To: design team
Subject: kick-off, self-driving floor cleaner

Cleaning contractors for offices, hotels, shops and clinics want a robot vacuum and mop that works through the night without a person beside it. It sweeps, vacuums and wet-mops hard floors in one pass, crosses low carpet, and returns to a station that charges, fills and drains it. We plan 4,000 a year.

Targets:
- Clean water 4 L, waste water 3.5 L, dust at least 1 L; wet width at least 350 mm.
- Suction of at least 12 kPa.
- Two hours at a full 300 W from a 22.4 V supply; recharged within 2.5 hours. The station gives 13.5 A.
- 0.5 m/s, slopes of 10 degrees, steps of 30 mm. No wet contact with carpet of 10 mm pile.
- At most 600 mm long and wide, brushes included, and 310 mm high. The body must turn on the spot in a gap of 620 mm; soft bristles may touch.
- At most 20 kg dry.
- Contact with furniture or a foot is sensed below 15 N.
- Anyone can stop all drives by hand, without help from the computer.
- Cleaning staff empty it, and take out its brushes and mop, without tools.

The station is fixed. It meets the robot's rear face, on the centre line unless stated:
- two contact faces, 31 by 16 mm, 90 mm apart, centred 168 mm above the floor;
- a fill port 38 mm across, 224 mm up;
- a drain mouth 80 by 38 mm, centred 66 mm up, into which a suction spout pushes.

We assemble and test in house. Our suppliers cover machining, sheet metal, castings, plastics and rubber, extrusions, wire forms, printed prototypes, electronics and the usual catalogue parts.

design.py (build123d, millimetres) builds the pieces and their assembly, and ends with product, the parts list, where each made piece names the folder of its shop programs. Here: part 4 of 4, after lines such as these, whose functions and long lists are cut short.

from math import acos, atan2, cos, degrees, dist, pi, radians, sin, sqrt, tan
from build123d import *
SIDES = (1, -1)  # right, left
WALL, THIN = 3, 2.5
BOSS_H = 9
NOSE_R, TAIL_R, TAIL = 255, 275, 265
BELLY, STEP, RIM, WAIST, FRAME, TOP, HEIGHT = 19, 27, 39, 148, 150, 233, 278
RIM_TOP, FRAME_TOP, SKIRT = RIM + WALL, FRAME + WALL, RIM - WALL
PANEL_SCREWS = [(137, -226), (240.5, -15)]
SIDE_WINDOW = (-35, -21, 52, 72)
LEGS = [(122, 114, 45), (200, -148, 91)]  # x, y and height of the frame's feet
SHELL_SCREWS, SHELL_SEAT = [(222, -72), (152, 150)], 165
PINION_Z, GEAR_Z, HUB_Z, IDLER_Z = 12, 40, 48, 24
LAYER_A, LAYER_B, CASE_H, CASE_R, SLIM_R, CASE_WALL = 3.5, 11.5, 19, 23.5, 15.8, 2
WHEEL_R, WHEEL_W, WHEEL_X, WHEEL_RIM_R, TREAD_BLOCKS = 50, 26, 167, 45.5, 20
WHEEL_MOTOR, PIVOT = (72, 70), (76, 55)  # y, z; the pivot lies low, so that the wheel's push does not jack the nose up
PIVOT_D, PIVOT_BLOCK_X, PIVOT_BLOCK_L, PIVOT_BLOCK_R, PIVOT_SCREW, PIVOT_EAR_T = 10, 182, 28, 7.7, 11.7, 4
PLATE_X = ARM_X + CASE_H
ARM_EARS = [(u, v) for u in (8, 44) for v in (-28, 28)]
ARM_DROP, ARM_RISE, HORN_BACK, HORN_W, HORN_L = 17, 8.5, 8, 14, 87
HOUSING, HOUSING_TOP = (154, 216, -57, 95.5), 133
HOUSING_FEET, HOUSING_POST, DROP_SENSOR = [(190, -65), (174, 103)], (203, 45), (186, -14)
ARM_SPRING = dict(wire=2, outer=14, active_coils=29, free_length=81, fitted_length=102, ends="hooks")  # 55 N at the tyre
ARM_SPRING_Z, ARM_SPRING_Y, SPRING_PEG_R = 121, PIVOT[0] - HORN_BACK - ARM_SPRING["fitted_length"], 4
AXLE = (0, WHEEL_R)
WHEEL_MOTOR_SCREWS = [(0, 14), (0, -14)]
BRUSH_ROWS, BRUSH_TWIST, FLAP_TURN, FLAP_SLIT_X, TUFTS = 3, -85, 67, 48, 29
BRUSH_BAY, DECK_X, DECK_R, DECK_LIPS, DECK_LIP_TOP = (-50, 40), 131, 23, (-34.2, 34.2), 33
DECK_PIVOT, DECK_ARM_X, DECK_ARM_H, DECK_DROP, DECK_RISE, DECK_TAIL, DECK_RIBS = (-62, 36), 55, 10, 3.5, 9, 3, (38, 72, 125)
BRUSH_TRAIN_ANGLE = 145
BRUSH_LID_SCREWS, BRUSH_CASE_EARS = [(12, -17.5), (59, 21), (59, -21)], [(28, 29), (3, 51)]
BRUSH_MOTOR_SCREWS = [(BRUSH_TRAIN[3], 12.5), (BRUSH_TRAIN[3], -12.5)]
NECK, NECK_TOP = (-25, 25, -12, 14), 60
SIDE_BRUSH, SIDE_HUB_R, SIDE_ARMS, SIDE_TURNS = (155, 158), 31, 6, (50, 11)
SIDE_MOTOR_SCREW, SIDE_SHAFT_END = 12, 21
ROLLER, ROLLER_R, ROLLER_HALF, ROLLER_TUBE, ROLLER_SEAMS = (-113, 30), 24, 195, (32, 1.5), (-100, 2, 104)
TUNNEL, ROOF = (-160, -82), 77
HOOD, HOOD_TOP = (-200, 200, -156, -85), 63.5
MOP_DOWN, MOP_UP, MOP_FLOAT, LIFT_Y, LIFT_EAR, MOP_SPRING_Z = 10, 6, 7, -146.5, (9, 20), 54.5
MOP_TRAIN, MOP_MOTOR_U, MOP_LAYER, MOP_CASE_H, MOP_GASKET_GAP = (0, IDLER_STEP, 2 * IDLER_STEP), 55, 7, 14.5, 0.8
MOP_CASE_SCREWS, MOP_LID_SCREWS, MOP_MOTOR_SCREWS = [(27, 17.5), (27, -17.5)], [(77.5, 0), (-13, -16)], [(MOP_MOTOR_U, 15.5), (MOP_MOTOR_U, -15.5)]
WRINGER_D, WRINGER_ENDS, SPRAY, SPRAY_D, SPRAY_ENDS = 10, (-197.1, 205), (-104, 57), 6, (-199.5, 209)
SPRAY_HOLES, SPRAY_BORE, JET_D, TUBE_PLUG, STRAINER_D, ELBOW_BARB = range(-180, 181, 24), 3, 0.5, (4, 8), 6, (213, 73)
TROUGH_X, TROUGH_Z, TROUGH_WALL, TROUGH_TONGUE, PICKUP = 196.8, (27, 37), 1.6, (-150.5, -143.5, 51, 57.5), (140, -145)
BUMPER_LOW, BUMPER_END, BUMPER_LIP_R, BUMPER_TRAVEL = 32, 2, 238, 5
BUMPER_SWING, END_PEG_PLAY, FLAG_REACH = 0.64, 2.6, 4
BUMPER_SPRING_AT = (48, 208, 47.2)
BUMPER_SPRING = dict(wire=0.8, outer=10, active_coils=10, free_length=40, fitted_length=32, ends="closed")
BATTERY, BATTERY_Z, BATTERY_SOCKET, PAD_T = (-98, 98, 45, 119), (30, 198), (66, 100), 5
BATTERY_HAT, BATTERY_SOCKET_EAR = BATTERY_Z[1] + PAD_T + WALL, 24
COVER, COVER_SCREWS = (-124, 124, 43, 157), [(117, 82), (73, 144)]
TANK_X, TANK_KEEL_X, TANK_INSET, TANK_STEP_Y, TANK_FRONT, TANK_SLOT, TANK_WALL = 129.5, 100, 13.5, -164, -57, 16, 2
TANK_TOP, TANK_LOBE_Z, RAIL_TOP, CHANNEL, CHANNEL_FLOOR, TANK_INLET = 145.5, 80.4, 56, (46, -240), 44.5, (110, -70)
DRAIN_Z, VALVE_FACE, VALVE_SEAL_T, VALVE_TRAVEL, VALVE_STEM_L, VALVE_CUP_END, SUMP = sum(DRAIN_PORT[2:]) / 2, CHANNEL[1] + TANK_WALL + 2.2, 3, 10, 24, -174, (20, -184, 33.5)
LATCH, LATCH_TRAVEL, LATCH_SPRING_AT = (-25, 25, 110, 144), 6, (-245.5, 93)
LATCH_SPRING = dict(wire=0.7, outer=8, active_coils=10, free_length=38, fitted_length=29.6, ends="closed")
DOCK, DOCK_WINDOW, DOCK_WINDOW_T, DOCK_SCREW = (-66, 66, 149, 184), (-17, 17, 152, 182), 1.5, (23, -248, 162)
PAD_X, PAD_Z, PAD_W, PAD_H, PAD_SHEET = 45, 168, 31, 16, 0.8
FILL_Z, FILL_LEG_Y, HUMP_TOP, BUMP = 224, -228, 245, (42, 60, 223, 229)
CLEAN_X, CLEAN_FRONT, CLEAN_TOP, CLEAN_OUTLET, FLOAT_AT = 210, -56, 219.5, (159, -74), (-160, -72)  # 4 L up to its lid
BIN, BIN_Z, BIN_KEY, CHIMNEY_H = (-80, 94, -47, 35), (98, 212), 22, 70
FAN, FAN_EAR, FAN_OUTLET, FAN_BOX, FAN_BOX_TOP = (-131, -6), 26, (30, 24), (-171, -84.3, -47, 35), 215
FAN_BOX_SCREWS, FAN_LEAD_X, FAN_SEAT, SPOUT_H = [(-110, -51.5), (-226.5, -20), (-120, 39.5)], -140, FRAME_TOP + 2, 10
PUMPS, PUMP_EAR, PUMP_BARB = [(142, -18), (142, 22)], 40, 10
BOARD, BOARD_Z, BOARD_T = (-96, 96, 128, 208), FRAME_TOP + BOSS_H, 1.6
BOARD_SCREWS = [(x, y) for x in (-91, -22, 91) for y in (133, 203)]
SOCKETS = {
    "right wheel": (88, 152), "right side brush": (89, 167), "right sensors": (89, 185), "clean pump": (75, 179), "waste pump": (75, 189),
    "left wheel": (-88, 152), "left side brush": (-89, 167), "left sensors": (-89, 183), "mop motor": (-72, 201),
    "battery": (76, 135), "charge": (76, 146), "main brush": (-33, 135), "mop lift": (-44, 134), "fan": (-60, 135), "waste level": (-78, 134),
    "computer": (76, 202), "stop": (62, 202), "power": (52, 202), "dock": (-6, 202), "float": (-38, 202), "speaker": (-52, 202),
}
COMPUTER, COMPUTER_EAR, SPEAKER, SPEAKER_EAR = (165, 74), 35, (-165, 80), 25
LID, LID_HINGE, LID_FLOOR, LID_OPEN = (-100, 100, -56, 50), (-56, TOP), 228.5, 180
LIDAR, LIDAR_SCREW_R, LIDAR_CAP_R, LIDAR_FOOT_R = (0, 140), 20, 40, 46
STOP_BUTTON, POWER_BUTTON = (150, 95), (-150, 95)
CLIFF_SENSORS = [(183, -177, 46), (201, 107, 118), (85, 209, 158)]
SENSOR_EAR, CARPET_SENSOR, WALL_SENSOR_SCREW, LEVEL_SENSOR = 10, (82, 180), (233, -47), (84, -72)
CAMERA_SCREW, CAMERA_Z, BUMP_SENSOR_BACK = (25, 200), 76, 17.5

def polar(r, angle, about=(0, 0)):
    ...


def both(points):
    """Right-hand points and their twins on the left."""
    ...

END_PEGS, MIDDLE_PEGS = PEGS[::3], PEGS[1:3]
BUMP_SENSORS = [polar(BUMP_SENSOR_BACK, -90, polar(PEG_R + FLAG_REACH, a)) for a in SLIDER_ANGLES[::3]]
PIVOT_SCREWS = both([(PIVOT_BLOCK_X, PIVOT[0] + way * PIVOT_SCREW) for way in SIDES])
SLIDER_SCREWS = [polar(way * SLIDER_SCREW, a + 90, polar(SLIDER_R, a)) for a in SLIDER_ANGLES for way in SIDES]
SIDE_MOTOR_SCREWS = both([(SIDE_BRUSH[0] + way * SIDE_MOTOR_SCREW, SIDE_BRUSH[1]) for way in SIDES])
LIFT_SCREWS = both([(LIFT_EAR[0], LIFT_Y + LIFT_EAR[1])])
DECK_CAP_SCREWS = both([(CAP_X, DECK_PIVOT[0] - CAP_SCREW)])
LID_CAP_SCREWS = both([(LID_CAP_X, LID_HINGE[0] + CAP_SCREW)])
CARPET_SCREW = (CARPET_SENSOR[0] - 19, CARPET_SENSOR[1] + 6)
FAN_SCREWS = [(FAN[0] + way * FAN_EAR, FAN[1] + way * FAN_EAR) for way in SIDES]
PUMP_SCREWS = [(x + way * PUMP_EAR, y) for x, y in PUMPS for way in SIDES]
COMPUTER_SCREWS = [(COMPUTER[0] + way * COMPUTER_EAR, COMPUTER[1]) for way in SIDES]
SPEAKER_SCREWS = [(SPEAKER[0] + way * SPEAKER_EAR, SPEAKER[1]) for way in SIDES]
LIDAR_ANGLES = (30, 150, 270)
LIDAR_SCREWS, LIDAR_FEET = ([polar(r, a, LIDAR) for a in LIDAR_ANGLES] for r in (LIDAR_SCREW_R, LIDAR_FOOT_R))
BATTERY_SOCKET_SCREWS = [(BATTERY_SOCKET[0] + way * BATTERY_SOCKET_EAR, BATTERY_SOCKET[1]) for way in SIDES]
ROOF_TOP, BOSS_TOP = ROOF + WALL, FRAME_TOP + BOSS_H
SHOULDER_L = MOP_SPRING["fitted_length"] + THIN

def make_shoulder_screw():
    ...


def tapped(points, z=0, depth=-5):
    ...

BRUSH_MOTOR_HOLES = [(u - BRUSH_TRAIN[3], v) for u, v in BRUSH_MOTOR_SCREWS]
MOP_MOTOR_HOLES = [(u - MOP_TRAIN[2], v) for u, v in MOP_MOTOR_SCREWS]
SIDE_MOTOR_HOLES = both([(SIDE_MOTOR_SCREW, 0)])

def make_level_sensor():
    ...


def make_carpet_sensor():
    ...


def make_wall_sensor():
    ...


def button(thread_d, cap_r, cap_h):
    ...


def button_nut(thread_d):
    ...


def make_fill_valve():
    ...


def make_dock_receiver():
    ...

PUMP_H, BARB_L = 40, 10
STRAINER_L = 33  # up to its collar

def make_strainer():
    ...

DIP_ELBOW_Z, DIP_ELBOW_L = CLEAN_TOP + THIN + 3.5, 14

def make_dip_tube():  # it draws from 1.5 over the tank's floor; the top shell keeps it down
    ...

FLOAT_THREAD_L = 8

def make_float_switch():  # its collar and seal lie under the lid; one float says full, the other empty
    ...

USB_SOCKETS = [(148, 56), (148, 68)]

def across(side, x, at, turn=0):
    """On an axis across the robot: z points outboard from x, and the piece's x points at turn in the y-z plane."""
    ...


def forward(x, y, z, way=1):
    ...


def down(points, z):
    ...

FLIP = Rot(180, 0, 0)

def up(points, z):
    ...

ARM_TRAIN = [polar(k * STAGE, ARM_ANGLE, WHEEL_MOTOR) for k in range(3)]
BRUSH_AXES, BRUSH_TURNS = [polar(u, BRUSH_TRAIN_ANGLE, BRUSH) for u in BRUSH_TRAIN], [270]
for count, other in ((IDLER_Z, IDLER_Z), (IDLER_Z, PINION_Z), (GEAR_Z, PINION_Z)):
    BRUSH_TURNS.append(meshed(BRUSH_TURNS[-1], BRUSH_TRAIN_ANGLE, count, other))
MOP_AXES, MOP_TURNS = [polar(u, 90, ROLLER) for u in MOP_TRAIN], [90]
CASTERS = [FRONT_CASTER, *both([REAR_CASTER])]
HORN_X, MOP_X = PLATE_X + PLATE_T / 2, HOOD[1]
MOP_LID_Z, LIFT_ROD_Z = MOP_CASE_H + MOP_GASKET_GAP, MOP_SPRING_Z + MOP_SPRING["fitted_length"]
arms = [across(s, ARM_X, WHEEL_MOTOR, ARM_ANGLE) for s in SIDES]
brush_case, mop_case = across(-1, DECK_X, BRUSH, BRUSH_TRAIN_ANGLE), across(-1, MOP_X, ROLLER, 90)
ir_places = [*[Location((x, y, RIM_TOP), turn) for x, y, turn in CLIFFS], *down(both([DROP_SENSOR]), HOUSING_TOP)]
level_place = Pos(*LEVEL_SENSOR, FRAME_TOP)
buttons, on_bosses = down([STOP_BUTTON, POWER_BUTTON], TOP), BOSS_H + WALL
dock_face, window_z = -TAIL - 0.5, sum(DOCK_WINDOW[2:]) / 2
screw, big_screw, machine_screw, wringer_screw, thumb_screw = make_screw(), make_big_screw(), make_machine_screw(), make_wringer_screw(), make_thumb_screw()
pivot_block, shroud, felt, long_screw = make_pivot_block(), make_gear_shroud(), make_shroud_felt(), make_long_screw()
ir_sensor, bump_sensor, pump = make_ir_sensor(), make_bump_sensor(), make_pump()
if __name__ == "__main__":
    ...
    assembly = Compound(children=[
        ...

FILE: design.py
        Location() * make_wall_sensor(),  # Line laser-1
        *[place * ir_sensor for place in ir_places],  # Infrared sensor
        level_place * make_level_sensor(),  # Level sensor-1
        Pos(*CARPET_SENSOR, RIM_TOP) * make_carpet_sensor(),  # Carpet sensor-1
        *[place * bump_sensor for place in down(BUMP_SENSORS, RIM_TOP + BOSS_H)],  # Bumper sensor
        forward(0, dock_face + WALL, window_z, -1) * make_dock_receiver(),  # Docking receiver-1
        buttons[0] * button(22, 20, 26),  # Stop button-1
        buttons[0] * Pos(0, 0, -WALL) * button_nut(22),  # Stop button nut-1
        buttons[1] * button(16, 8, 6),  # Power button-1
        buttons[1] * Pos(0, 0, -WALL) * button_nut(16),  # Power button nut-1
        Pos(0, 0.7 - TAIL, FILL_Z) * make_fill_valve(),  # Fill valve-1
        *[place * pump for place in down(PUMPS, FRAME_TOP)],  # Pump
        Pos(*PICKUP, HOOD_TOP - STRAINER_L) * make_strainer(),  # Strainer-1
        Pos(*CLEAN_OUTLET, DIP_ELBOW_Z) * make_dip_tube(),  # Dip tube-1
        Pos(*FLOAT_AT, CLEAN_TOP) * make_float_switch(),  # Float switch-1
        Pos(*FLOAT_AT, CLEAN_TOP + THIN + 4) * button_nut(8),  # Float switch nut-1
        *[place * screw for place in up(both(COVER_SCREWS), BELLY + 1.2)],  # Cover screw
        *[place * screw for place in up(both(PANEL_SCREWS), SKIRT + 1)],  # Panel screw
        *[place * screw for place in up(SLIDER_SCREWS, RIM)],  # Bumper screw
        *[place * screw for place in [*down(DECK_CAP_SCREWS, DECK_PIVOT[1] + WALL), *down(LID_CAP_SCREWS, TOP + WALL)]],  # Cap screw
        *[place * Pos(0, SENSOR_EAR, on_bosses) * screw for place in [*ir_places, level_place]],  # Sensor screw
        *[place * screw for place in down([CARPET_SCREW, WALL_SENSOR_SCREW, *BUMP_SENSORS], RIM_TOP + on_bosses)],  # Sensor screw
        *[place * screw for place in [*down(both([CAMERA_SCREW]), CAMERA_Z + WALL), *down(LIFT_SCREWS, ROOF_TOP + on_bosses)]],  # Unit screw
        *[place * screw for place in down([*FAN_SCREWS, *PUMP_SCREWS, *COMPUTER_SCREWS, *SPEAKER_SCREWS], BOSS_TOP + WALL)],  # Unit screw
        *[place * screw for place in down(BATTERY_SOCKET_SCREWS, BATTERY_HAT + on_bosses)],  # Unit screw
        *[place * screw for place in down(BOARD_SCREWS, BOARD_Z + BOARD_T)],  # Board screw
        *[place * screw for place in [*down(FAN_BOX_SCREWS, FAN_SEAT + WALL), *down(both([DOCK_SCREW]), DOCK_SCREW[2] + WALL), *down(LIDAR_FEET, TOP + WALL)]],  # Foot screw
        *[brush_case * place * screw for place in down(BRUSH_LID_SCREWS, CASE_H + THIN)],  # Brush case screw
        *[across(-1, DECK_X + WALL, p) * screw for p in BRUSH_CASE_EARS],  # Brush case screw
        *[mop_case * place * screw for place in down(MOP_LID_SCREWS, MOP_LID_Z + THIN)],  # Mop lid screw
        *[mop_case * place * long_screw for place in down(MOP_CASE_SCREWS, MOP_LID_Z + THIN)],  # Mop case screw
        *[place * big_screw for place in down(PIVOT_SCREWS, PIVOT[1] + PIVOT_EAR_T)],  # Pivot screw
        *[place * big_screw for place in down(both(HOUSING_FEET), RIM_TOP + WALL)],  # Housing screw
        *[Pos(x, y, z + WALL) * big_screw for x, y, z in both([*LEGS, (*HOUSING_POST, FRAME)])],  # Frame screw
        *[place * big_screw for place in down(both(SHELL_SCREWS), SHELL_SEAT + WALL)],  # Shell screw
        *[arm * place * machine_screw for arm in arms for place in up(ARM_EARS, CASE_H - WALL)],  # Arm screw
        *[arm * place * machine_screw for arm in arms for place in down(WHEEL_MOTOR_SCREWS, WALL)],  # Motor screw
        *[case * place * machine_screw for case, points in ((brush_case, BRUSH_MOTOR_SCREWS), (mop_case, MOP_MOTOR_SCREWS)) for place in down(points, WALL)],  # Motor screw
        *[place * machine_screw for place in up(SIDE_MOTOR_SCREWS, RIM)],  # Motor screw
        *[place * thumb_screw for place in up(both([SIDE_BRUSH]), SIDE_SHAFT_END - THIN)],  # Hub screw
        Pos(0, LIFT_Y, MOP_SPRING_Z - THIN) * FLIP * make_shoulder_screw(),  # Lift screw-1
        *[place * machine_screw for place in up(LIDAR_SCREWS, TOP - WALL)],  # Lidar screw
    ])

    def copies(name, *numbers):
        return [f"{name}-{n}" for n in numbers]

    def one(*names):
        return [f"{name}-1" for name in names]

    def made(material, finish, folder=None, **more):
        return {"folder": folder, "material": material, "finish": finish, **more}

    def unit(name, grams, finish="black plastic", material="ABS", **more):
        return {"bought": name, "grams": grams, "finish": finish, "material": material, **more}

    def motor(name, case, shaft, grams, screws, **more):
        return {case: unit(name, grams, "zinc steel", "mild steel S235", threads=tapped(screws)), shaft: unit(name, 2 if "gear" not in name else 5, "steel", "steel C45", **more)}

    def panel_button(name, bought, d, grams, finish, length=-12):
        thread = {"d": d, "pitch": 1, "from": [0, 0, 0]}
        return {name: unit(bought, grams, finish, threads=[{"male": True, **thread, "to": [0, 0, length]}]),
                f"{name} nut": unit(f"panel nut M{d}x1", 3, threads=[{"male": False, **thread, "to": [0, 0, -4]}])}

    BLACK, DARK, LIGHT, BLUE, WHITE = "#1c1c1d plastic", "#47484a plastic", "#b4b5b7 plastic", "#55c3e6 plastic", "#e8e6df plastic"
    POM, FILLED, PBT, SINTERED, STAINLESS = "acetal (POM)", "PA6-GF30", "PBT-GF30", "sintered steel", "stainless steel 304"
    M5 = {"d": 5, "pitch": 0.8}
    pieces = {
        "Chassis": made("PC-ABS", "#2e2e2f plastic"), "Battery cover": made("PC-ABS", "#2e2e2f plastic"), "Upper frame": made("PC-ABS", BLACK),
        "Top shell": made("PC-ABS", DARK), "Lid": made("PC-ABS", DARK), "Lidar cap": made("PC-ABS", DARK), "Screw plug": made("TPE", DARK),
        "Right side panel": made("PC-ABS", LIGHT), "Left side panel": made("PC-ABS", LIGHT), "Pivot cap": made(POM, BLACK),
        "Bumper": made("PC-ABS", LIGHT), "Bumper window": made("PC", "#4a4b4e plastic"), "Bumper lens": made("PC", "#55565a plastic"), "Bumper slider": made(POM, BLACK),
        "Docking panel": made("ABS", "#858688 plastic"), "Docking window": made("acrylic", "#2e2e30 plastic"), "Charging pad": made("brass C260", "nickel"),
        "Waste tank": made("copolyester", "#737477 plastic"), "Waste tank lid": made("copolyester", "#737477 plastic"), "Tank cover": made("copolyester", "#a2a3a5 plastic"),
        "Tank latch": made("ABS", "#858688 plastic"), "Drain funnel": made("copolyester", BLACK), "Tank seal": made("rubber EPDM", "black rubber"),
        "Drain valve": made("copolyester", BLACK), "Valve seal": made("foam", "black rubber"), "Valve cup": made("copolyester", BLACK), "Valve spring": made(STAINLESS, "stainless steel"),
        "Overflow tube": made(STAINLESS, "stainless steel"), "Exhaust gasket": made("foam", "black rubber"), "Mop case gasket": made("rubber EPDM", "black rubber"),
        "Pivot block": made(POM, BLACK), "Gear shroud": made("ABS", BLACK), "Shroud felt": made("felt", "#3a3a3b felt"), "Idler pin": made(STAINLESS, "stainless steel"),
        "Clean tank": made("PP", WHITE), "Clean tank lid": made("PP", WHITE), "Dust bin": made("PC", "clear"), "Bin lid": made("ABS", DARK),
        "Fan box": made("ABS", BLACK), "Filter gasket": made("foam", "black rubber"), "Fan gasket": made("foam", "black rubber"),
        "Battery pad": made("foam", "black rubber"), "Suction boot": made("rubber EPDM", "black rubber"),
        "Right wheel housing": made(FILLED, BLACK), "Left wheel housing": made(FILLED, BLACK), "Arm case": made(FILLED, BLACK),
        "Arm plate": made(STAINLESS, "stainless steel"), "Axle": made(STAINLESS, "stainless steel"), "Pivot pin": made(STAINLESS, "stainless steel"),
        "Wheel": made(FILLED, BLACK), "Hub cap": made("PP", BLACK), "Tyre": made("TPU", "#3a3a3b plastic"),
        "Motor pinion": made(SINTERED, "steel"), "Compound gear": made("PA6", WHITE), "Output gear": made(FILLED, BLACK),
        "Idler": made(SINTERED, "steel"), "Spindle gear": made(FILLED, BLACK), "Mop motor gear": made(SINTERED, "steel"),
        "Brush deck": made("ABS", BLACK), "Brush guard": made("ABS", BLUE), "Brush gear case": made(FILLED, BLACK), "Brush gear lid": made(FILLED, BLACK),
        "Brush tube": made("aluminium 6063-T6", "aluminium"), "Brush sleeve": made("TPU", "#c4161c plastic"), "Brush drive plug": made(PBT, BLACK),
        "Brush idle plug": made(PBT, BLACK), "Bearing block": made("PA6", BLACK), "Side brush hub": made("PA6", BLACK),
        "Mop hood": made(PBT, BLACK), "Trough": made("PP", BLACK), "Wringer": made(STAINLESS, "stainless steel"), "Spray tube": made(STAINLESS, "stainless steel"),
        "Mop gear case": made(FILLED, BLACK), "Mop gear lid": made(FILLED, BLACK), "Roller tube": made("aluminium 6063-T6", "aluminium"),
        "Roller drive plug": made(PBT, BLACK), "Roller idle plug": made(PBT, BLUE), "Roller holder": made(POM, BLACK), "Holder cap": made("ABS", BLUE),
        "Arm spring": made(STAINLESS, "stainless steel"), "Mop spring": made(STAINLESS, "stainless steel"), "Bumper spring": made(STAINLESS, "stainless steel"), "Latch spring": made(STAINLESS, "stainless steel"),
        "Main board": made("FR4", "green"),
    }
    for name, piece in pieces.items():
        piece["folder"] = name.lower().replace(" ", "_")
    pieces |= {
        **motor("brushless motor 24 V 35 W 5600 rpm with reversing driver, brake input and two Hall outputs", "Wheel motor", "Wheel motor rotor", 250, WHEEL_MOTOR_SCREWS),
        **motor("DC motor 36 x 57, 24 V 45 W 9300 rpm, flatted shaft 4", "Brush motor", "Brush motor rotor", 245, BRUSH_MOTOR_HOLES),
        **motor("brushless gear motor 24 V 45 W 17:1 320 rpm with driver and Hall output", "Mop motor", "Mop motor shaft", 365, MOP_MOTOR_HOLES),
        **motor("DC gear motor 24 V 5 W 40:1 215 rpm", "Side brush motor", "Side brush motor shaft", 175, SIDE_MOTOR_HOLES, threads=tapped([(0, 0)], RIM_TOP - SIDE_SHAFT_END, -6)),
        "Lift actuator": unit("lead screw actuator 24 V 8 W 60 N, self-locking, with limit switches", 190, "aluminium", "aluminium A380"),
        "Lift actuator rod": unit("lead screw actuator 24 V 8 W 60 N, self-locking, with limit switches", 30, "steel", STAINLESS, threads=[{"male": False, **M5, "from": [0, 0, 0], "to": [0, 0, 12]}]),
        "Lift screw": unit("shoulder screw ISO 7379 6 x 25, M5, with locking patch", 9, "stainless steel", STAINLESS, threads=[{"male": True, **M5, "from": [0, 0, -SHOULDER_L], "to": [0, 0, -SHOULDER_L - 9.5]}]),
        "Guide bush": unit("stainless linear ball bearing LM8LUU 8 x 15 x 45, sealed", 30, "stainless steel", "stainless steel 420"),
        "Guide post": unit("hardened and ground linear shaft 8 h6 x 85, one end tapped M3", 33, "stainless steel", "stainless steel 420", threads=tapped([(0, 0)], 0, 8)),
        **{f"Front caster {part}": unit("hooded swivel castor 56 mm", *made_of) for part, *made_of in (("stem", 10, "steel", "steel C45"), ("fork", 40, BLACK, "PA6"), ("wheel", 65, DARK, "TPU"))},
        **{f"Rear caster {part}": unit("hooded swivel castor 30 mm with a climbing nose", *made_of) for part, *made_of in (("stem", 10, "steel", "steel C45"), ("fork", 10, BLACK, "PA6"), ("wheel", 10, DARK, "TPU"))},
        # Stainless bearings with two lip seals, listed by their size alone
        **{f"{name} bearing {part} ring": {"bought": f"BEARING {size}"} for name, size in (("Wheel", 608), ("Output", 6802), ("Spindle", 6800), ("Idle", 686)) for part in ("inner", "outer")},
        **{name: {"bought": f"ISO2338 {size}"} for name, size in (("Long dowel", "5x24"), ("Output dowel", "8x28"))},
        **{name: {"bought": f"ISO2338 {size}", "material": STAINLESS, "finish": "stainless steel"} for name, size in (("Short dowel", "5x12"), ("Spindle dowel", "5x14"), ("Idler dowel", "5x18"), ("Stub dowel", "6x26"), ("Tube plug", "4x8"))},
        **{f"{name} screw": {"bought": "TAPPING 2.9x9.5", "finish": "blackened steel"} for name in ("Cover", "Panel", "Bumper", "Cap", "Sensor", "Unit", "Board", "Foot", "Brush case")},
        **{f"{name} screw": {"bought": f"TAPPING 2.9x{length}", "material": STAINLESS, "finish": "blackened steel"} for name, length in (("Mop lid", 9.5), ("Mop case", 25))},
        **{f"{name} screw": {"bought": "TAPPING 3.9x13"} for name in ("Housing", "Pivot", "Frame", "Shell")},
        # The M3 screws have a locking patch on their threads, which their name does not tell
        **{f"{name} screw": {"bought": "ISO7045 M3x6", "material": STAINLESS, "finish": "blackened steel"} for name in ("Arm", "Motor", "Lidar")},
        "Hub screw": unit("knurled thumb screw M3 x 6, head 12, with locking patch", 4, "stainless steel", STAINLESS, threads=[{"male": True, "d": 3, "pitch": 0.5, "from": [0, 0, 0], "to": [0, 0, -6]}]),
        **{f"{name} screw": {"bought": "ISO7045 M3x8", "material": STAINLESS, "finish": "blackened steel"} for name in ("Wringer", "Post")},
        **panel_button("Stop button", "emergency stop button 22 mm, latching, normally closed, 24 V 3 A", 22, 45, "#c0281e plastic"),
        **panel_button("Power button", "latching push button 16 mm, 24 V 3 A", 16, 15, "stainless steel"),
        **{f"{name} clip": {"bought": f"DIN6799 {size}", "material": STAINLESS} for name, size in (("Axle", 7), ("Pivot", 7), ("Idler", 4))},
        "Idler bush": unit("oil-filled sintered bronze bush 5 x 8 x 5", 1, "bronze", "sintered bronze"),
        "Bristle row": unit("spiral strip brush, nylon, 254 mm", 6, BLACK, "PA6"),
        "Bristle tuft": unit("nylon bristle bundle 4 x 95", 1, BLACK, "PA6"),
        "Roller sleeve": unit("microfibre roller sleeve 48 x 390", 110, "#b9b9b9 felt", "felt"),
        "Filter": unit("pleated H13 filter 105 x 64 x 20 with mesh pre-filter and sealing frame", 45, WHITE, "PP"),
        "Battery": unit("LiFePO4 battery pack 7S 22.4 V 27 Ah with protection board and thermistor", 5000),
        "Battery socket": unit("floating blind-mate battery connector, two poles, 30 A", 20, material="PBT-GF30"),
        "Suction fan": unit("brushless suction fan 24 V 150 W 14 kPa with driver and side outlet", 330),
        "Pump": unit("peristaltic pump 24 V 5 W 100 mL/min with 1 bar relief, barbs and hose clips", 170, WHITE),  # at rest it shuts its hose, so the clean tank cannot siphon
        "Strainer": unit("suction tube with strainer 6 x 44", 5, "stainless steel", STAINLESS),
        "Dip tube": unit("dip tube 6 x 68 with mesh foot and barbed elbow", 3, WHITE, "PP"),
        "Spray elbow": unit("push-in elbow for tube 6, with barb and hose clip", 4, BLACK, POM),
        "Inlet valve": unit("duckbill valve with grommet flange, for a hole of 12", 1, "black rubber", "silicone"),
        "Tank vent": unit("snap-in membrane vent, for a hole of 12", 1, BLACK, "PP"),
        "Fill grommet": unit("sealing grommet 8 x 13", 1, "black rubber", "rubber EPDM"), "Overflow grommet": unit("sealing grommet 10 x 15", 1, "black rubber", "rubber EPDM"),
        "Fill valve": unit("docking fill port with check valve and elbow", 25, "#3b3c3e plastic", POM),
        **panel_button("Float switch", "two-level float switch 8 x 62 with sealing washer", 8, 16, WHITE, FLOAT_THREAD_L),
        "Navigation computer": unit("navigation computer 24 V 8 W with Wi-Fi, LTE, inertial unit and heat sink", 210, "aluminium", "aluminium A380"),
        "Speaker": unit("speaker 8 ohm 2 W", 35),
        "Lidar": unit("lidar 360 degrees 30 m, 5 V 2 W", 190, threads=tapped([polar(LIDAR_SCREW_R, a) for a in LIDAR_ANGLES], 0, 5)),
        "Depth camera": unit("depth camera USB 5 V 2 W", 75),
        "Line laser": unit("line laser wall sensor 5 V 0.5 W", 20),
        "Infrared sensor": unit("infrared distance sensor 5 V 0.1 W with switching output", 4),
        "Level sensor": unit("capacitive level sensor 5 V 0.1 W", 4),  # it senses the waste water through the tank's lid, 10 before the brim
        "Carpet sensor": unit("ultrasonic carpet sensor 5 V 0.2 W", 10),
        "Bumper sensor": unit("slotted light barrier 5 V 0.1 W", 2),
        "Docking receiver": unit("infrared docking receiver 5 V 0.1 W", 6),
    }

    NAMED_SIDES = list(zip((1, 2), SIDES, ("right", "left")))
    CASTER_NAMES = [("front", "Front", 1), ("right rear", "Rear", 1), ("left rear", "Rear", 2)]
    X_AXIS, Y_AXIS, Z_AXIS = [1, 0, 0], [0, 1, 0], [0, 0, 1]

    def hinge(name, on, at, axis=X_AXIS, **more):
        return {"name": name, "type": "hinge", "on": on, "moves": name, "at": list(at), "axis": axis, **more}

    def slide(name, on, at, axis, travel, **more):
        return {"name": name, "type": "slide", "on": on, "moves": name, "at": list(at), "axis": axis, "range": travel, **more}

    def mesh(follows, drive, driven_z, driving_z, between):
        return {"follows": follows, "drive": drive, "ratio": -driving_z / driven_z, "between": between}

    bodies = {
        "chassis": one("Chassis"),
        "bumper": [*one("Bumper", "Bumper window"), *copies("Bumper lens", 1, 2), *copies("Bumper slider", 1, 2, 3, 4), *copies("Bumper screw", *range(1, 9))],
        "lid": one("Lid"),
        "waste tank": one("Waste tank", "Waste tank lid", "Tank seal", "Inlet valve", "Tank vent", "Tank cover", "Drain funnel", "Valve cup", "Valve spring", "Latch spring"),
        "tank latch": one("Tank latch"), "drain valve": one("Drain valve", "Valve seal"),
        "brush deck": [*one("Brush deck", "Brush guard", "Brush gear case", "Brush gear lid", "Brush motor", "Bearing block", "Spindle bearing outer ring", "Idle bearing outer ring"),
                       "Long dowel-3", *one("Short dowel", "Idler pin", "Idler clip"), *copies("Brush case screw", *range(1, 6)), *copies("Motor screw", 5, 6)],
        "main brush": [*one("Brush tube", "Brush sleeve", "Brush drive plug", "Brush idle plug", "Stub dowel", "Spindle gear", "Spindle bearing inner ring", "Idle bearing inner ring"), *copies("Bristle row", 1, 2, 3)],
        "brush idler": one("Idler", "Idler bush"), "brush compound gear": ["Compound gear-3"], "brush motor": ["Brush motor rotor-1", "Motor pinion-3"],
        "mop lift": one("Lift actuator rod", "Lift screw", "Mop spring"),
        "mop float": [*one("Mop hood", "Trough", "Wringer", "Wringer screw", "Spray tube", "Tube plug", "Spray elbow", "Strainer", "Roller holder", "Holder cap"),
                      *one("Mop gear case", "Mop case gasket", "Mop gear lid", "Mop motor", "Idler dowel"), "Spindle dowel-1", "Spindle bearing outer ring-2", "Idle bearing outer ring-2",
                      *[copy for name in ("Guide post", "Post screw", "Mop lid screw", "Mop case screw") for copy in copies(name, 1, 2)], *copies("Motor screw", 7, 8)],
        "mop roller": [*one("Roller tube", "Roller sleeve", "Roller drive plug", "Roller idle plug"), "Stub dowel-2", "Spindle gear-2", "Spindle bearing inner ring-2", "Idle bearing inner ring-2"],
        "mop idler": ["Idler-2", "Idler bush-2"], "mop motor": one("Mop motor shaft", "Mop motor gear"),
    }
    joints = [
        {**slide("bumper", "chassis", (0, MIDDLE_PEGS[0][1], RIM_TOP), Y_AXIS, {"slide": [-BUMPER_TRAVEL, 0], "turn": [-BUMPER_SWING, BUMPER_SWING]}), "type": "turn-slide", "about": Z_AXIS},
        hinge("lid", "chassis", (0, *LID_HINGE), range=[0, LID_OPEN], holds_by="hand"),
        slide("waste tank", "chassis", (0, -200, RAIL_TOP), Y_AXIS, [-215, 0], comes_out=True, after={"tank latch": -LATCH_TRAVEL}),
        slide("tank latch", "waste tank", (0, -TAIL + WALL, LATCH[2]), Z_AXIS, [-LATCH_TRAVEL, 0]),
        slide("drain valve", "waste tank", (0, VALVE_FACE, DRAIN_Z), Y_AXIS, [0, VALVE_TRAVEL]),
        hinge("brush deck", "chassis", (0, *DECK_PIVOT), range=[-DECK_DROP, DECK_RISE], lifted=True),  # it rides on its bristles
        *[hinge(name, "brush deck", (-DECK_X, *at)) for name, at in zip(("main brush", "brush idler", "brush compound gear", "brush motor"), BRUSH_AXES)],
        slide("mop lift", "chassis", (0, LIFT_Y, ROOF), Z_AXIS, [-MOP_DOWN, MOP_UP]),
        slide("mop float", "mop lift", (0, LIFT_Y, MOP_SPRING_Z), Z_AXIS, [0, MOP_FLOAT]),  # with the lift down, the roller rides on the floor in the middle of this range
        *[hinge(name, "mop float", (-MOP_X, *at)) for name, at in zip(("mop roller", "mop idler", "mop motor"), MOP_AXES)],
    ]
    stops = [
        *[{"joint": "bumper.slide", "at": at, "between": one("Bumper slider", "Chassis")} for at in (-BUMPER_TRAVEL, 0)],
        *[{"joint": "tank latch", "at": at, "between": one("Tank latch", "Tank cover")} for at in (-LATCH_TRAVEL, 0)],
        *[{"joint": "brush deck", "at": at, "between": one("Brush deck", stop)} for at, stop in ((-DECK_DROP, "Chassis"), (DECK_RISE, "Upper frame"))],
        *[{"joint": "drain valve", "at": at, "between": one(*pieces_met)} for at, pieces_met in ((0, ("Valve seal", "Waste tank")), (VALVE_TRAVEL, ("Drain valve", "Valve cup")))],
        *[{"joint": "mop float", "at": at, "between": one("Mop hood", stop)} for at, stop in ((0, "Lift screw"), (MOP_FLOAT, "Lift actuator rod"))],
        *[{"joint": "lid", "at": at, "between": one("Lid", "Top shell")} for at in (0, LID_OPEN)],
    ]
    couples = [
        mesh("brush idler", "main brush", IDLER_Z, IDLER_Z, one("Idler", "Spindle gear")),
        mesh("brush compound gear", "brush idler", PINION_Z, IDLER_Z, ["Compound gear-3", "Idler-1"]),
        mesh("brush motor", "brush compound gear", PINION_Z, GEAR_Z, ["Motor pinion-3", "Compound gear-3"]),
        mesh("mop idler", "mop roller", IDLER_Z, IDLER_Z, ["Idler-2", "Spindle gear-2"]),
        mesh("mop motor", "mop idler", IDLER_Z, IDLER_Z, ["Mop motor gear-1", "Idler-2"]),
    ]
    drives = [
        {"joint": "main brush", "by": one("Brush motor", "Brush motor rotor"), "rated": 0.25, "peak": 0.45, "speed": 7800},
        {"joint": "mop roller", "by": one("Mop motor", "Mop motor shaft"), "rated": 1, "peak": 1.5, "speed": 1800},
        {"joint": "mop lift", "by": one("Lift actuator", "Lift actuator rod"), "rated": 60, "peak": 90, "speed": 8, "brake": True},
    ]
    springs = [
        {"copy": "Latch spring-1", "from": ["waste tank", [0, *LATCH_SPRING_AT]], "to": ["tank latch", [0, LATCH_SPRING_AT[0], LATCH_SPRING_AT[1] + LATCH_SPRING["fitted_length"]]]},
        {"copy": "Valve spring-1", "from": ["drain valve", [0, VALVE_FACE + THIN, DRAIN_Z]], "to": ["waste tank", [0, VALVE_CUP_END - TANK_WALL, DRAIN_Z]]},
        {"copy": "Mop spring-1", "from": ["mop float", [0, LIFT_Y, MOP_SPRING_Z]], "to": ["mop lift", [0, LIFT_Y, LIFT_ROD_Z]]},
    ]

    joins = [
        *[[a, b, "weld"] for a, b in (
            one("Valve cup", "Waste tank"), one("Tank cover", "Waste tank"), one("Drain funnel", "Tank cover"), one("Drain funnel", "Waste tank"), one("Clean tank lid", "Clean tank"))],
        *[[a, b, "glue"] for a, b in (
            one("Bumper window", "Bumper"), one("Docking window", "Docking panel"), one("Docking receiver", "Docking panel"), one("Filter gasket", "Fan box"), one("Fan gasket", "Upper frame"),
            one("Battery pad", "Upper frame"), one("Roller sleeve", "Roller tube"), one("Brush drive plug", "Brush tube"), one("Brush idle plug", "Brush tube"), one("Roller drive plug", "Roller tube"),
            one("Roller idle plug", "Roller tube"), one("Spray tube", "Mop hood"), one("Tank seal", "Waste tank lid"), one("Valve seal", "Drain valve"), one("Exhaust gasket", "Fan box"),
            one("Mop motor gear", "Mop motor shaft"), ("Motor pinion-3", "Brush motor rotor-1"))],
        *[[row, "Brush sleeve-1", "glue"] for row in copies("Bristle row", 1, 2, 3)],
        ["Brush sleeve-1", "Brush tube-1", "overmould"], ["Dust bin-1", "Upper frame-1", "rests"],
        *[[a, b, "snap"] for a, b in (
            one("Brush guard", "Brush deck"), one("Fill valve", "Top shell"), one("Bin lid", "Dust bin"), one("Waste tank lid", "Waste tank"), one("Inlet valve", "Waste tank lid"),
            one("Tank vent", "Waste tank lid"), one("Fill grommet", "Clean tank lid"), one("Overflow grommet", "Clean tank"), one("Trough", "Mop hood"), one("Roller holder", "Mop hood"), one("Idler clip", "Idler pin"))],
        *[[a, b, "press"] for a, b in (
            one("Overflow tube", "Overflow grommet"), one("Spray elbow", "Spray tube"), one("Suction boot", "Upper frame"), one("Stub dowel", "Brush idle plug"), one("Idle bearing outer ring", "Bearing block"),
            ("Stub dowel-2", "Roller idle plug-1"), ("Idle bearing outer ring-2", "Roller holder-1"), one("Holder cap", "Roller holder"),
            one("Spindle bearing outer ring", "Brush gear case"), ("Spindle bearing outer ring-2", "Mop gear case-1"), ("Long dowel-3", "Brush gear case-1"), ("Long dowel-3", "Brush gear lid-1"),
            one("Short dowel", "Brush gear lid"), one("Idler pin", "Brush gear lid"), ("Spindle dowel-1", "Mop gear lid-1"), one("Idler dowel", "Mop gear case"), one("Idler dowel", "Mop gear lid"),
            one("Tube plug", "Spray tube"), one("Strainer", "Mop hood"), one("Dip tube", "Clean tank lid"), one("Front caster stem", "Chassis"), one("Guide bush", "Chassis"))],
        *[[plug_copy, "Top shell-1", "press"] for plug_copy in copies("Screw plug", 1, 2, 3, 4)],
    ]
    for n, s, side in NAMED_SIDES:
        pairs, housing = (2 * n - 1, 2 * n), f"{side.title()} wheel housing-1"
        it = lambda *names: [f"{name}-{n}" for name in names]
        bodies |= {
            f"{side} arm": [*it("Arm case", "Arm plate", "Axle", "Pivot pin", "Wheel motor", "Long dowel", "Output dowel", "Axle clip", "Pivot clip", "Gear shroud", "Shroud felt", "Output bearing outer ring"),
                            *copies("Wheel bearing inner ring", *pairs), *copies("Motor screw", *pairs), *copies("Arm screw", *range(4 * n - 3, 4 * n + 1))],
            f"{side} wheel": [*it("Wheel", "Tyre", "Hub cap"), *copies("Wheel bearing outer ring", *pairs)],
            f"{side} output gear": it("Output gear", "Output bearing inner ring"), f"{side} compound gear": it("Compound gear"), f"{side} wheel motor": it("Wheel motor rotor", "Motor pinion"),
            f"{side} side brush": [*it("Side brush motor shaft", "Side brush hub", "Hub screw"), *copies("Bristle tuft", *range(SIDE_ARMS * (n - 1) + 1, SIDE_ARMS * n + 1))],
        }
        joints += [
            hinge(f"{side} arm", "chassis", (s * WHEEL_X, *PIVOT), range=[-ARM_RISE, ARM_DROP], lifted=True, after={"brush deck": -DECK_DROP}),
            hinge(f"{side} wheel", f"{side} arm", (s * (WHEEL_X + WHEEL_W / 2), *AXLE)),
            *[hinge(f"{side} {name}", f"{side} arm", (s * PLATE_X, *at)) for name, at in zip(("wheel motor", "compound gear", "output gear"), ARM_TRAIN)],
            hinge(f"{side} side brush", "chassis", (s * SIDE_BRUSH[0], SIDE_BRUSH[1], RIM), Z_AXIS),
        ]
        stops += [{"joint": f"{side} arm", "at": at, "between": [f"Arm plate-{n}", housing]} for at in (-ARM_RISE, ARM_DROP)]
        couples += [
            mesh(f"{side} output gear", f"{side} wheel", PINION_Z, HUB_Z, it("Output gear", "Wheel")),
            mesh(f"{side} compound gear", f"{side} output gear", PINION_Z, GEAR_Z, it("Compound gear", "Output gear")),
            mesh(f"{side} wheel motor", f"{side} compound gear", PINION_Z, GEAR_Z, it("Motor pinion", "Compound gear")),
        ]
        drives += [
            {"joint": f"{side} wheel", "by": it("Wheel motor", "Wheel motor rotor"), "rated": 1.8, "peak": 4.5, "speed": 690},
            {"joint": f"{side} side brush", "by": it("Side brush motor", "Side brush motor shaft"), "rated": 0.15, "peak": 0.5, "speed": 1200},
        ]
        x, y, z = BUMPER_SPRING_AT
        springs += [
            {"copy": f"Arm spring-{n}", "from": ["chassis", [s * HORN_X, ARM_SPRING_Y, ARM_SPRING_Z]], "to": [f"{side} arm", [s * HORN_X, ARM_SPRING_Y + ARM_SPRING["fitted_length"], ARM_SPRING_Z]]},
            {"copy": f"Bumper spring-{n}", "from": ["chassis", [s * x, y, z]], "to": ["bumper", [s * x, y + BUMPER_SPRING["fitted_length"], z]]},
        ]
        joins += [
            [*it("Axle", "Arm plate"), "weld"], [*it("Pivot pin", "Arm plate"), "weld"], [*it("Tyre", "Wheel"), "overmould"], [*it("Motor pinion", "Wheel motor rotor"), "glue"],
            [*it("Axle clip", "Axle"), "snap"], [*it("Pivot clip", "Pivot pin"), "snap"], [*it("Shroud felt", "Gear shroud"), "glue"],
            [*it("Gear shroud", "Axle"), "press"], [*it("Output bearing outer ring", "Arm plate"), "glue"], [*it("Output bearing inner ring", "Output gear"), "glue"],
            *[[a, b, "press"] for a, b in (it("Hub cap", "Wheel"), it("Long dowel", "Arm case"), it("Output dowel", "Arm case"),
                                           it("Idler bush", "Idler"), it("Spindle bearing inner ring", "Spindle gear"), it("Idle bearing inner ring", "Stub dowel"))],
            *[[outer, f"Wheel-{n}", "press"] for outer in copies("Wheel bearing outer ring", *pairs)],
            *[[f"Side brush hub-{n}", bundle, "overmould"] for bundle in bodies[f"{side} side brush"][3:]],
            [f"Rear caster stem-{n}", "Chassis-1", "press"], [f"Guide post-{n}", "Mop hood-1", "press"],
            [f"Bumper lens-{n}", "Bumper-1", "glue"], [f"Charging pad-{n}", "Docking panel-1", "glue"],
        ]
    for (name, kind, n), (x, y, r, _, trail, seat) in zip(CASTER_NAMES, CASTERS):
        bodies |= {f"{name} swivel": [f"{kind} caster fork-{n}"], f"{name} caster wheel": [f"{kind} caster wheel-{n}"]}
        joints += [hinge(f"{name} swivel", "chassis", (x, y, seat), Z_AXIS), hinge(f"{name} caster wheel", f"{name} swivel", (x, y - trail, r))]

    # Order of assembly
    ABOVE, BELOW, AHEAD, BEHIND, RIGHT, LEFT = [0, 0, 1], [0, 0, -1], [0, 1, 0], [0, -1, 0], [1, 0, 0], [-1, 0, 0]

    def put(names, way=None, travel=30):
        return {"put": [names] if isinstance(names, str) else names, **({"from": way, "travel": travel} if way else {})}

    def group(name, steps, way, travel):
        return [{"group": name, "steps": steps}, put(f"@{name}", way, travel)]

    def bearing(name, n):
        return [f"{name} bearing {part} ring-{n}" for part in ("inner", "outer")]

    def idler_steps(n, way):
        return group(f"idler {n}", [put(f"Idler-{n}"), put(f"Idler bush-{n}", LEFT, 10)], way, 30)

    def arm_steps(n, s):
        out, inboard, it = [s, 0, 0], [-s, 0, 0], lambda *names: [f"{name}-{n}" for name in names]
        road_wheel = [put(it("Wheel")), put(it("Tyre"), out), put(bearing("Wheel", 2 * n - 1), inboard), put(bearing("Wheel", 2 * n), out)]
        return [
            put(it("Arm case")), put(it("Wheel motor", "Wheel motor rotor"), inboard), put(copies("Motor screw", 2 * n - 1, 2 * n), out), put(it("Motor pinion"), out),
            put(it("Long dowel", "Output dowel"), out), put(it("Compound gear"), out), put(it("Output gear"), out),
            *group(f"arm plate {n}", [put(it("Arm plate")), put(it("Axle", "Pivot pin"), out), put(bearing("Output", n), out)], out, 30), put(copies("Arm screw", *range(4 * n - 3, 4 * n + 1)), inboard, 10),
            *group(f"shroud {n}", [put(it("Gear shroud")), put(it("Shroud felt"), out)], out, 30), put(it("Pivot block"), out, 40), put(it("Pivot clip"), [0, -1, 0], 12),
            *group(f"wheel {n}", road_wheel, out, 50), put(it("Axle clip"), [0, -1, 0], 12), put(it("Hub cap"), out),
        ]

    def roll_steps(kind, n, sleeve):
        return [put(f"{kind} tube-1"), put(sleeve, RIGHT, 400), put(f"{kind} drive plug-1", LEFT), put(f"{kind} idle plug-1", RIGHT), put(f"Stub dowel-{n}", RIGHT)]

    deck_steps = [
        put("Brush gear case-1"), put(one("Brush motor", "Brush motor rotor"), RIGHT), put(copies("Motor screw", 5, 6), LEFT), put("Motor pinion-3", LEFT), put(bearing("Spindle", 1), LEFT),
        put("Long dowel-3", LEFT), put("Compound gear-3", LEFT), put("Spindle gear-1", LEFT, 45),
        *group("brush gear lid", [put("Brush gear lid-1"), put("Short dowel-1", RIGHT), *idler_steps(1, RIGHT), put("Idler pin-1", RIGHT),
                                  put("Idler clip-1", [0, *polar(1, BRUSH_TRAIN_ANGLE + 90)], 10)], LEFT, 20), put(copies("Brush case screw", 1, 2, 3), LEFT, 12),
        put("Brush deck-1", RIGHT, 70), put(copies("Brush case screw", 4, 5), LEFT, 12),
    ]
    mop_gear_steps = [
        put("Mop gear case-1"), put(one("Mop motor", "Mop motor shaft"), RIGHT), put(copies("Motor screw", 7, 8), LEFT), put("Mop motor gear-1", LEFT), put(bearing("Spindle", 2), LEFT),
        put("Idler dowel-1", LEFT), *idler_steps(2, LEFT), put("Spindle gear-2", LEFT, 45), put("Mop case gasket-1", LEFT),
        *group("mop gear lid", [put("Mop gear lid-1"), put("Spindle dowel-1", RIGHT)], LEFT, 20), put(copies("Mop lid screw", 1, 2), LEFT, 12),
    ]
    mop_steps = [
        put("Mop hood-1"), put([*copies("Guide post", 1, 2), *one("Strainer", "Mop spring")], ABOVE, 50), put(copies("Post screw", 1, 2), BELOW, 12),
        put("Wringer-1", RIGHT, 410), put("Wringer screw-1", LEFT, 12),
        *group("spray bar", [put("Spray tube-1"), put("Tube plug-1", LEFT)], RIGHT, 410), put("Spray elbow-1", RIGHT),
        *group("mop gearbox", mop_gear_steps, LEFT, 80), put(copies("Mop case screw", 1, 2), LEFT, 30),
    ]
    brush_steps = [
        *roll_steps("Brush", 1, "Brush sleeve-1"), *[put(f"Bristle row-{k + 1}", [0, *polar(1, BRUSH_TURNS[0] + BRUSH_TWIST / 2 + 360 * k / BRUSH_ROWS)]) for k in range(BRUSH_ROWS)],
        put(bearing("Idle", 1), RIGHT), put("Bearing block-1", RIGHT),
    ]
    roller_steps = [*roll_steps("Roller", 2, "Roller sleeve-1"), put(bearing("Idle", 2), RIGHT), put("Roller holder-1", RIGHT), put("Holder cap-1", RIGHT)]
    valve_steps = [put("Valve cup-1"), put("Valve spring-1", BEHIND, 60), put("Drain valve-1", BEHIND, 40), put("Valve seal-1", BEHIND)]
    tank_steps = [
        put("Waste tank-1"), {"group": "drain valve", "steps": valve_steps}, {"put": ["@drain valve"], "path": [[0, 4, 0], [0, 0, 120]]},
        *group("tank cover", [put("Tank cover-1"), put(one("Drain funnel", "Tank latch"), AHEAD), put("Latch spring-1", AHEAD)], BEHIND, 40),
        *group("tank lid", [put("Waste tank lid-1"), put("Tank seal-1", BELOW), put(one("Inlet valve", "Tank vent"), ABOVE)], ABOVE, 30),
    ]
    float_steps = [put("Clean tank lid-1"), put(one("Dip tube", "Fill grommet"), ABOVE, 70), put("Float switch-1", BELOW), put("Float switch nut-1", ABOVE)]
    shell_steps = [
        put("Top shell-1"), put("Fill valve-1", BEHIND, 50), put(one("Lidar", "Stop button", "Power button"), ABOVE), put([*copies("Lidar screw", 1, 2, 3), *one("Stop button nut", "Power button nut")], BELOW),
        put("Lidar cap-1", ABOVE, 50), put(copies("Foot screw", 6, 7, 8), ABOVE, 12), put("Lid-1", ABOVE), put(copies("Pivot cap", 3, 4), ABOVE), put(copies("Cap screw", 3, 4), ABOVE, 12),
    ]
    order = [
        put("Chassis-1"),
        *[put([f"Side brush motor-{n}", f"Side brush motor shaft-{n}"], ABOVE) for n in (1, 2)], put(copies("Motor screw", 9, 10, 11, 12), BELOW, 12),
        put([*copies("Infrared sensor", *range(1, 7)), *one("Carpet sensor", "Line laser", "Depth camera"), *copies("Guide bush", 1, 2), *copies("Bumper spring", 1, 2)], ABOVE, 60),
        # The bumper goes on while the chassis is open, so that each slider can be held from above against its two screws
        {"group": "bumper", "steps": [put("Bumper-1"), put("Bumper window-1", AHEAD), put("Bumper lens-1", RIGHT), put("Bumper lens-2", LEFT)]},
        {"put": ["@bumper"], "path": [[0, 0, -3], [0, 270, 0]]}, put(copies("Bumper slider", 1, 2, 3, 4), ABOVE), put(copies("Bumper screw", *range(1, 9)), BELOW, 12),
        put(copies("Bumper sensor", 1, 2), ABOVE), put(one("Lift actuator", "Lift actuator rod"), ABOVE),
        put([*copies("Sensor screw", *range(1, 7), *range(10, 14)), *copies("Unit screw", 1, 2, 3, 4)], ABOVE, 12),
        *group("brush deck", deck_steps, ABOVE, 90), put(copies("Pivot cap", 1, 2), ABOVE), put(copies("Cap screw", 1, 2), ABOVE, 12),
        *[step for n, s, _ in NAMED_SIDES for step in group(f"wheel arm {n}", arm_steps(n, s), ABOVE, 120)], put(copies("Pivot screw", 1, 2, 3, 4), ABOVE, 15),
        put(one("Right wheel housing", "Left wheel housing"), ABOVE, 100), put(copies("Housing screw", 1, 2, 3, 4), ABOVE, 15),
        put("Arm spring-1", LEFT, 20), put("Arm spring-2", RIGHT, 20), put(copies("Infrared sensor", 7, 8), ABOVE), put(copies("Sensor screw", 7, 8), ABOVE, 12),
        *group("mop", mop_steps, BELOW, 110), put("Lift screw-1", BELOW, 40), put("Trough-1", BELOW),
        *group("upper frame", [put("Upper frame-1"), put(one("Suction boot", "Battery pad"), BELOW)], ABOVE, 130), put(copies("Frame screw", *range(1, 7)), ABOVE, 110),
        put("Fan gasket-1", ABOVE), put([*one("Suction fan", "Navigation computer", "Speaker", "Main board", "Battery socket", "Level sensor"), *copies("Pump", 1, 2)], ABOVE),
        put([*copies("Unit screw", *range(5, 17)), *copies("Board screw", *range(1, 7)), "Sensor screw-9"], ABOVE, 12),
        *group("fan box", [put("Fan box-1"), put("Filter gasket-1", RIGHT), put("Exhaust gasket-1", ABOVE)], ABOVE, 80), put(copies("Foot screw", 1, 2, 3), ABOVE, 12),
        *group("clean tank", [put("Clean tank-1"), put("Overflow grommet-1", ABOVE, 70), put("Overflow tube-1", ABOVE, 150), *group("clean tank lid", float_steps, ABOVE, 70)], ABOVE, 150),
        put(one("Right side panel", "Left side panel"), BELOW, 160), put(copies("Panel screw", 1, 2, 3, 4), BELOW, 12),
        *group("waste tank", tank_steps, BEHIND, 220),
        *group("docking panel", [put("Docking panel-1"), put(["Docking window-1", *copies("Charging pad", 1, 2)], BEHIND), put("Docking receiver-1", AHEAD)], ABOVE, 50), put(copies("Foot screw", 4, 5), ABOVE, 12),
        *group("dust bin", [put("Dust bin-1"), put("Filter-1", ABOVE, 115), put("Bin lid-1", ABOVE, 45)], ABOVE, 130),
        *group("top shell", shell_steps, ABOVE, 100), put(copies("Shell screw", 1, 2, 3, 4), ABOVE, 70), put(copies("Screw plug", 1, 2, 3, 4), ABOVE, 10),
        put("Battery-1", BELOW, 210), put("Battery cover-1", BELOW), put(copies("Cover screw", 1, 2, 3, 4), BELOW, 12),
        {"group": "main brush", "steps": brush_steps}, {"put": ["@main brush"], "path": [[6.3, 0, 0], [0, 0, -50]]}, put("Brush guard-1", BELOW, 40),
        {"group": "roller", "steps": roller_steps}, {"put": ["@roller"], "path": [[6, 0, 0], [0, 0, -60]]},
        *[step for n, _, side in NAMED_SIDES for step in group(f"side brush {n}", [put(bodies[f"{side} side brush"][3:]), put(f"Side brush hub-{n}", ABOVE)], BELOW, 40)],
        *[put([f"{kind} caster {part}-{n}" for part in ("stem", "fork", "wheel")], BELOW, 70) for _, kind, n in CASTER_NAMES],
        put(copies("Hub screw", 1, 2), BELOW, 12),
    ]

    def cable(d, corners, start="chassis", finish="black rubber"):
        """A lead through its corners, each rounded to over three diameters. Its first point is fast to start."""
        points = [Vector(p) for p in corners]
        ways = [(b - a).normalized() for a, b in zip(points, points[1:])]
        through = [(points[0], ways[0])]
        for corner, before, after in zip(points[1:], ways, ways[1:]):
            lead = 3.2 * d * tan(radians(before.get_angle(after)) / 2)
            through += [(corner - before * lead, before), (corner + after * lead, after)]
        through.append((points[-1], ways[-1]))
        return {"d": d, "finish": finish, "through": [["chassis" if k else start, [round(v, 1) for v in p], [round(v, 3) for v in way]] for k, (p, way) in enumerate(through)]}

    def to_board(socket, *corners):
        """Corners that end over a socket of the main board, and drop into it."""
        return [*corners, (*SOCKETS[socket], corners[-1][2]), (*SOCKETS[socket], BOARD_Z + BOARD_T)]

    def hose(d, corners, start="chassis"):
        """Silicone with a wall of 1, stretched over a barb at each end and clipped there on the pressure side."""
        return cable(d, corners, start, "white rubber")

    def over(a, b, z):
        return [a, (*a[:2], z), (*b[:2], z), b]

    # Rails. Battery: 22.4 V, 30 A fuse. Through a 3 A fuse the power button passes it on to the computer (0.6 A), the 5 V converter and the relays' coils.
    # The two pads charge it in 2 hours with 13.5 A through a 20 A fuse and an ideal diode: they are dead away from the station, and revive a flat or switched-off robot.
    # Drive rail: 22.4 V, 12.5 A at work and 23 A with every drive at its peak, precharged, behind two monitored 30 A relays in series, whose coils the stop button opens.
    # Logic rail: 5 V, 1 A, from the converter on the main board.
    # Wheel motors (1.6 A, peak 3.5, 5 A fuses) have their own reversing drivers and eight cores: rail, return, 5 V, speed, direction, two Hall phases, and a run line from the stop button.
    # When that line falls, the driver shorts the windings and brakes the wheel.
    # Mop motor (2.3 A, peak 3, 5 A fuse) and fan (6.7 A, 10 A fuse) have one-way drivers and four cores: rail, return, speed and Hall pulses.
    # Main brush (2.4 A, peak 3.5) has a DRV8874 bridge that reports its current; side brushes (0.3 A, peak 1), lift (0.4 A, its limit switches inside) and pumps (0.25 A) each have a DRV8871.
    # Cliff, wheel-drop, bumper, carpet and wall sensors hang on a right and a left loom, in which they share 5 V and each has its own core to its own input.
    # Level sensors, docking receiver, buttons and speaker have their own sockets. Lidar and depth camera take 5 V and data from the navigation computer's USB sockets.
    # The float switch's three cores end in a four-way plug, which does not enter the three-way 5 V sockets of the waste level sensor and the docking receiver.
    # The stop button's leads end in a latching plug of a series that no other lead has, so that it enters no other socket, and no other plug enters its own.
    # The leads of lidar and buttons lie in loops, so that they are plugged in with the top shell lifted by 120.
    barbs = [(x + 17, y + way * PUMP_BARB, FRAME_TOP + PUMP_H) for x, y in PUMPS for way in (-1, 1)]
    sensor_top, usb_z, bus_z = RIM_TOP + 13, FRAME_TOP + 18, HOUSING_TOP + 7
    cables = [
        *[cable(3.5, to_board("battery", *[(BATTERY_SOCKET[0] + dx, y, BATTERY_HAT + 8) for y in (BATTERY_SOCKET[1] + 8, 120)]), finish=colour) for dx, colour in ((7, "red rubber"), (11, "black rubber"))],
        cable(3, to_board("charge", (-30, -254, PAD_Z), (-30, -248, 190), (-108, -236, 190), (-108, -236, 224), (-122, -170, 224), (-122, 40, 224), (-116, 140, 200)), finish="red rubber"),
        cable(3, to_board("charge", (60, -254, PAD_Z), (60, -252, 195), (-60, -249, 195), (-114, -236, 195), (-114, -236, 224), (-127, -170, 224), (-127, 40, 224), (-121, 146, 204))),
        cable(3, to_board("dock", (0, -257, 179), (0, -257, 200), (-102, -238, 200), (-102, -238, 224), (-117, -170, 224), (-117, 40, 224), (-110, 134, 208))),
        cable(3, to_board("float", (FLOAT_AT[0], FLOAT_AT[1] + 4, 227.6), (FLOAT_AT[0], -58, 227.6), (-150, -20, 222), (-134, 70, 220), (-125, 150, 212))),
        cable(3, to_board("waste level", (*LEVEL_SENSOR, FRAME_TOP + 13), (*LEVEL_SENSOR, 188), (103, -50, 188), (106, 50, 188), (106, 131, 188), (60, 140, 188))),
        cable(5, to_board("fan", (FAN_LEAD_X, FAN[1] + 28, FAN_SEAT + 3.5), (FAN_LEAD_X, 56, FAN_SEAT + 3.5), (-130, 72, 180), (-128, 135, 180))),
        cable(3, to_board("main brush", (-100, -40.1, 72.6), (-100, -20, 92), (-100, -20, 130), (-110, 20, 130), (-110, 60, 130), (-110, 60, 190), (-108, 131, 190)), "brush deck"),
        cable(3, to_board("mop lift", (0, LIFT_Y + 14, 120), (0, -53.5, 120), (-104, -53.5, 120), (-110, 88, 120), (-110, 88, 185), (-108, 131, 185))),
        cable(4, to_board("mop motor", (-150, ROLLER[0], ROLLER[1] + MOP_MOTOR_U + 18.5), (-150, ROLLER[0], 139), (-144, -60, 139), (-144, 110, 139), (-128, 162, 139), (-128, 162, 190)), "mop float"),
        *[cable(3, to_board(name, (x - 28, y, FRAME_TOP + 30), (x - 28, y, 196 + 4 * k), (110, 50, 196 + 4 * k), (110, 130, 196 + 4 * k))) for k, (name, (x, y)) in enumerate(zip(("clean pump", "waste pump"), PUMPS))],
        cable(4, to_board("computer", (150, COMPUTER[1] + 26, 164), (150, 120, 164), (135, 130, 190))),
        cable(3.5, [(*LIDAR, TOP), (*LIDAR, 214), (-40, 185, 218), (30, 205, 218), (120, 165, 218), (122, 56, 218), (*USB_SOCKETS[0], 218), (*USB_SOCKETS[0], usb_z)]),
        cable(3.5, [(35, CAMERA_SCREW[1] + 8, 90), (35, 188, 90), (104, 168, 90), (104, 168, 208), (122, 75, 208), (*USB_SOCKETS[1], 203), (*USB_SOCKETS[1], usb_z)]),
        *[cable(3, to_board("stop", (x, STOP_BUTTON[1], TOP - 26), (x, STOP_BUTTON[1], z), (x + 45, 70, z), (x + 40, 115, z + 8), (x - 30, 135, z + 16)), finish=colour)
          for x, z, colour in ((STOP_BUTTON[0] - 4, 186, "red rubber"), (STOP_BUTTON[0] + 4, 190, "black rubber"))],
        cable(3, to_board("power", (*POWER_BUTTON, TOP - 26), (*POWER_BUTTON, 188), (-200, 60, 188), (-195, 110, 195), (-120, 135, 198))),
        cable(3, to_board("speaker", (SPEAKER[0], SPEAKER[1] + 20, 160), (SPEAKER[0], 115, 160), (-140, 128, 178), (-100, 192, 182))),
        cable(3, [(234, -30, SIDE_WINDOW[3] + 3), (234, -30, bus_z), (222, DROP_SENSOR[1], bus_z), (DROP_SENSOR[0] + 10, DROP_SENSOR[1], bus_z)]),
        cable(3, over((CARPET_SENSOR[0] - 8, CARPET_SENSOR[1], RIM_TOP + 15), (88, 208, sensor_top), 70)),
        hose(5, [(CLEAN_OUTLET[0], CLEAN_OUTLET[1] + DIP_ELBOW_L, DIP_ELBOW_Z), (*barbs[0][:2], DIP_ELBOW_Z), barbs[0]]),
        hose(5, [(ELBOW_BARB[0], SPRAY[0], ELBOW_BARB[1]), (ELBOW_BARB[0], SPRAY[0], 95), (222, SPRAY[0], 139), (207, -44, 139), (207, -44, 210), (207, barbs[1][1], 210), (*barbs[1][:2], 210), barbs[1]], "mop float"),
        hose(6, [(*PICKUP, 74.5), (*PICKUP, 139), (145, -100, 139), (197, -36, 139), (197, -36, 219), (199, barbs[3][1], 219), (*barbs[3][:2], 219), barbs[3]], "mop float"),
        hose(6, [barbs[2], (*barbs[2][:2], 216), (TANK_INLET[0], barbs[2][1], 216), (*TANK_INLET, 216), (*TANK_INLET, FRAME_TOP + SPOUT_H)]),
    ]
    for n, s, side in NAMED_SIDES:
        mirrored = lambda *corners: [(s * x, y, z) for x, y, z in corners]
        (rear_x, rear_y, _), (mid_x, mid_y, _), (front_x, front_y, _) = CLIFF_SENSORS
        (drop_x, drop_y), (bump_x, bump_y) = DROP_SENSOR, BUMP_SENSORS[0]
        cables += [
            cable(5, to_board(f"{side} wheel", *mirrored((117, WHEEL_MOTOR[0], WHEEL_MOTOR[1] + 21), (117, WHEEL_MOTOR[0], 194), (117, 135, 194))), f"{side} arm"),
            cable(3, to_board(f"{side} side brush", *mirrored((*SIDE_BRUSH, RIM_TOP + 62), (*SIDE_BRUSH, 125), (120, 160, 125), (120, 160, 184)))),
            cable(3, mirrored((rear_x, rear_y, sensor_top), (rear_x, rear_y, bus_z - 2), (rear_x, -70, bus_z - 2), (drop_x - 8, -40, bus_z - 2), (drop_x - 8, drop_y - 4.5, bus_z - 2))),
            cable(3, mirrored((bump_x, bump_y + 6.5, sensor_top + 2), (bump_x, bump_y + 6.5, bus_z), (drop_x + 5, 12, bus_z), (drop_x + 7, drop_y + 4.5, bus_z))),
            cable(4, mirrored((drop_x - 7, drop_y + 4.5, bus_z), (drop_x - 7, 80, bus_z), (mid_x + 2, mid_y - 2, bus_z), (mid_x + 2, mid_y - 2, sensor_top))),
            cable(4, mirrored((mid_x - 2, mid_y + 4, sensor_top), (mid_x - 2, mid_y + 4, 78), (128, 138, 78), (front_x + 6, front_y - 2, 78), (front_x + 6, front_y - 2, sensor_top))),
            cable(4.5, to_board(f"{side} sensors", *mirrored((front_x - 4, front_y + 2, sensor_top), (front_x - 4, front_y + 2, 110), (110, 150, 110), (110, 150, 180)))),
        ]

    def cleaning(roll, seconds, **more):
        """The roller's pile runs at nearly twice the cleaning speed of 0.4 m/s. It carries the dirty water up its rear side to the wringer, and then passes the spray tube.
        The main brush turns the same way: it sweeps back against the guard's rear lip, and its chevrons gather the dirt toward the neck."""
        return {"move": {"roll": roll, "main brush": -6 * roll, "mop roller": -4.5 * roll, "right side brush": 2.4 * roll, "left side brush": -2.4 * roll, **more}, "seconds": seconds, "steady": True}

    product = {
        "name": "UFO Cleaner commercial robot vacuum and roller mop",
        "yearly": 4000,
        "pieces": pieces, "bodies": bodies, "joins": joins, "joints": joints, "stops": stops, "couples": couples, "drives": drives, "springs": springs, "cables": cables, "order": order,
        "bends": [one("Suction boot", "Brush deck")],
        "rolls": {"along": Y_AXIS, "wheels": [["right wheel", "Tyre-1"], ["left wheel", "Tyre-2"], *[[f"{name} caster wheel", f"{kind} caster wheel-{n}"] for name, kind, n in CASTER_NAMES]]},
        "tools": [{"on": "Clean tank-1", "at": [0, -145, 185], "payload_kg": 4}, {"on": "Waste tank-1", "at": [0, -166, 102], "payload_kg": 3.5}],
        "show": [cleaning(100, 0.8), cleaning(200, 0.8, **{"mop lift": -6}), cleaning(270, 0.5, **{"mop lift": -MOP_DOWN, "mop float": MOP_DOWN - 6}), cleaning(500, 1.4),
                 {"move": {"bumper.slide": -BUMPER_TRAVEL}, "seconds": 0.3}, {"move": {"bumper.slide": 0, "mop lift": -6, "mop float": 0, "roll": 470}, "seconds": 0.5},
                 {"move": {"mop lift": MOP_UP, "roll": 350}, "seconds": 1.5}, {"move": {"lid": 110}, "seconds": 0.8}],
        "spec": {"size": [520, 510, HEIGHT], "grams": 17500, "volts": 22.4, "watts": 300, "run_hours": 2,
                 "flows": [{"of": "air", "in": [0, 0, NECK_TOP - 8], "out": [0, 0, BIN_Z[0] + CHIMNEY_H - 3], "bore": 20},
                           {"of": "water", "in": [*SUMP[:2], SUMP[2] + 2], "out": [10, CHANNEL[1] - 5, DRAIN_Z], "open": {"drain valve": VALVE_TRAVEL}, "shut": {"drain valve": 0}, "bore": 8}]},
    }
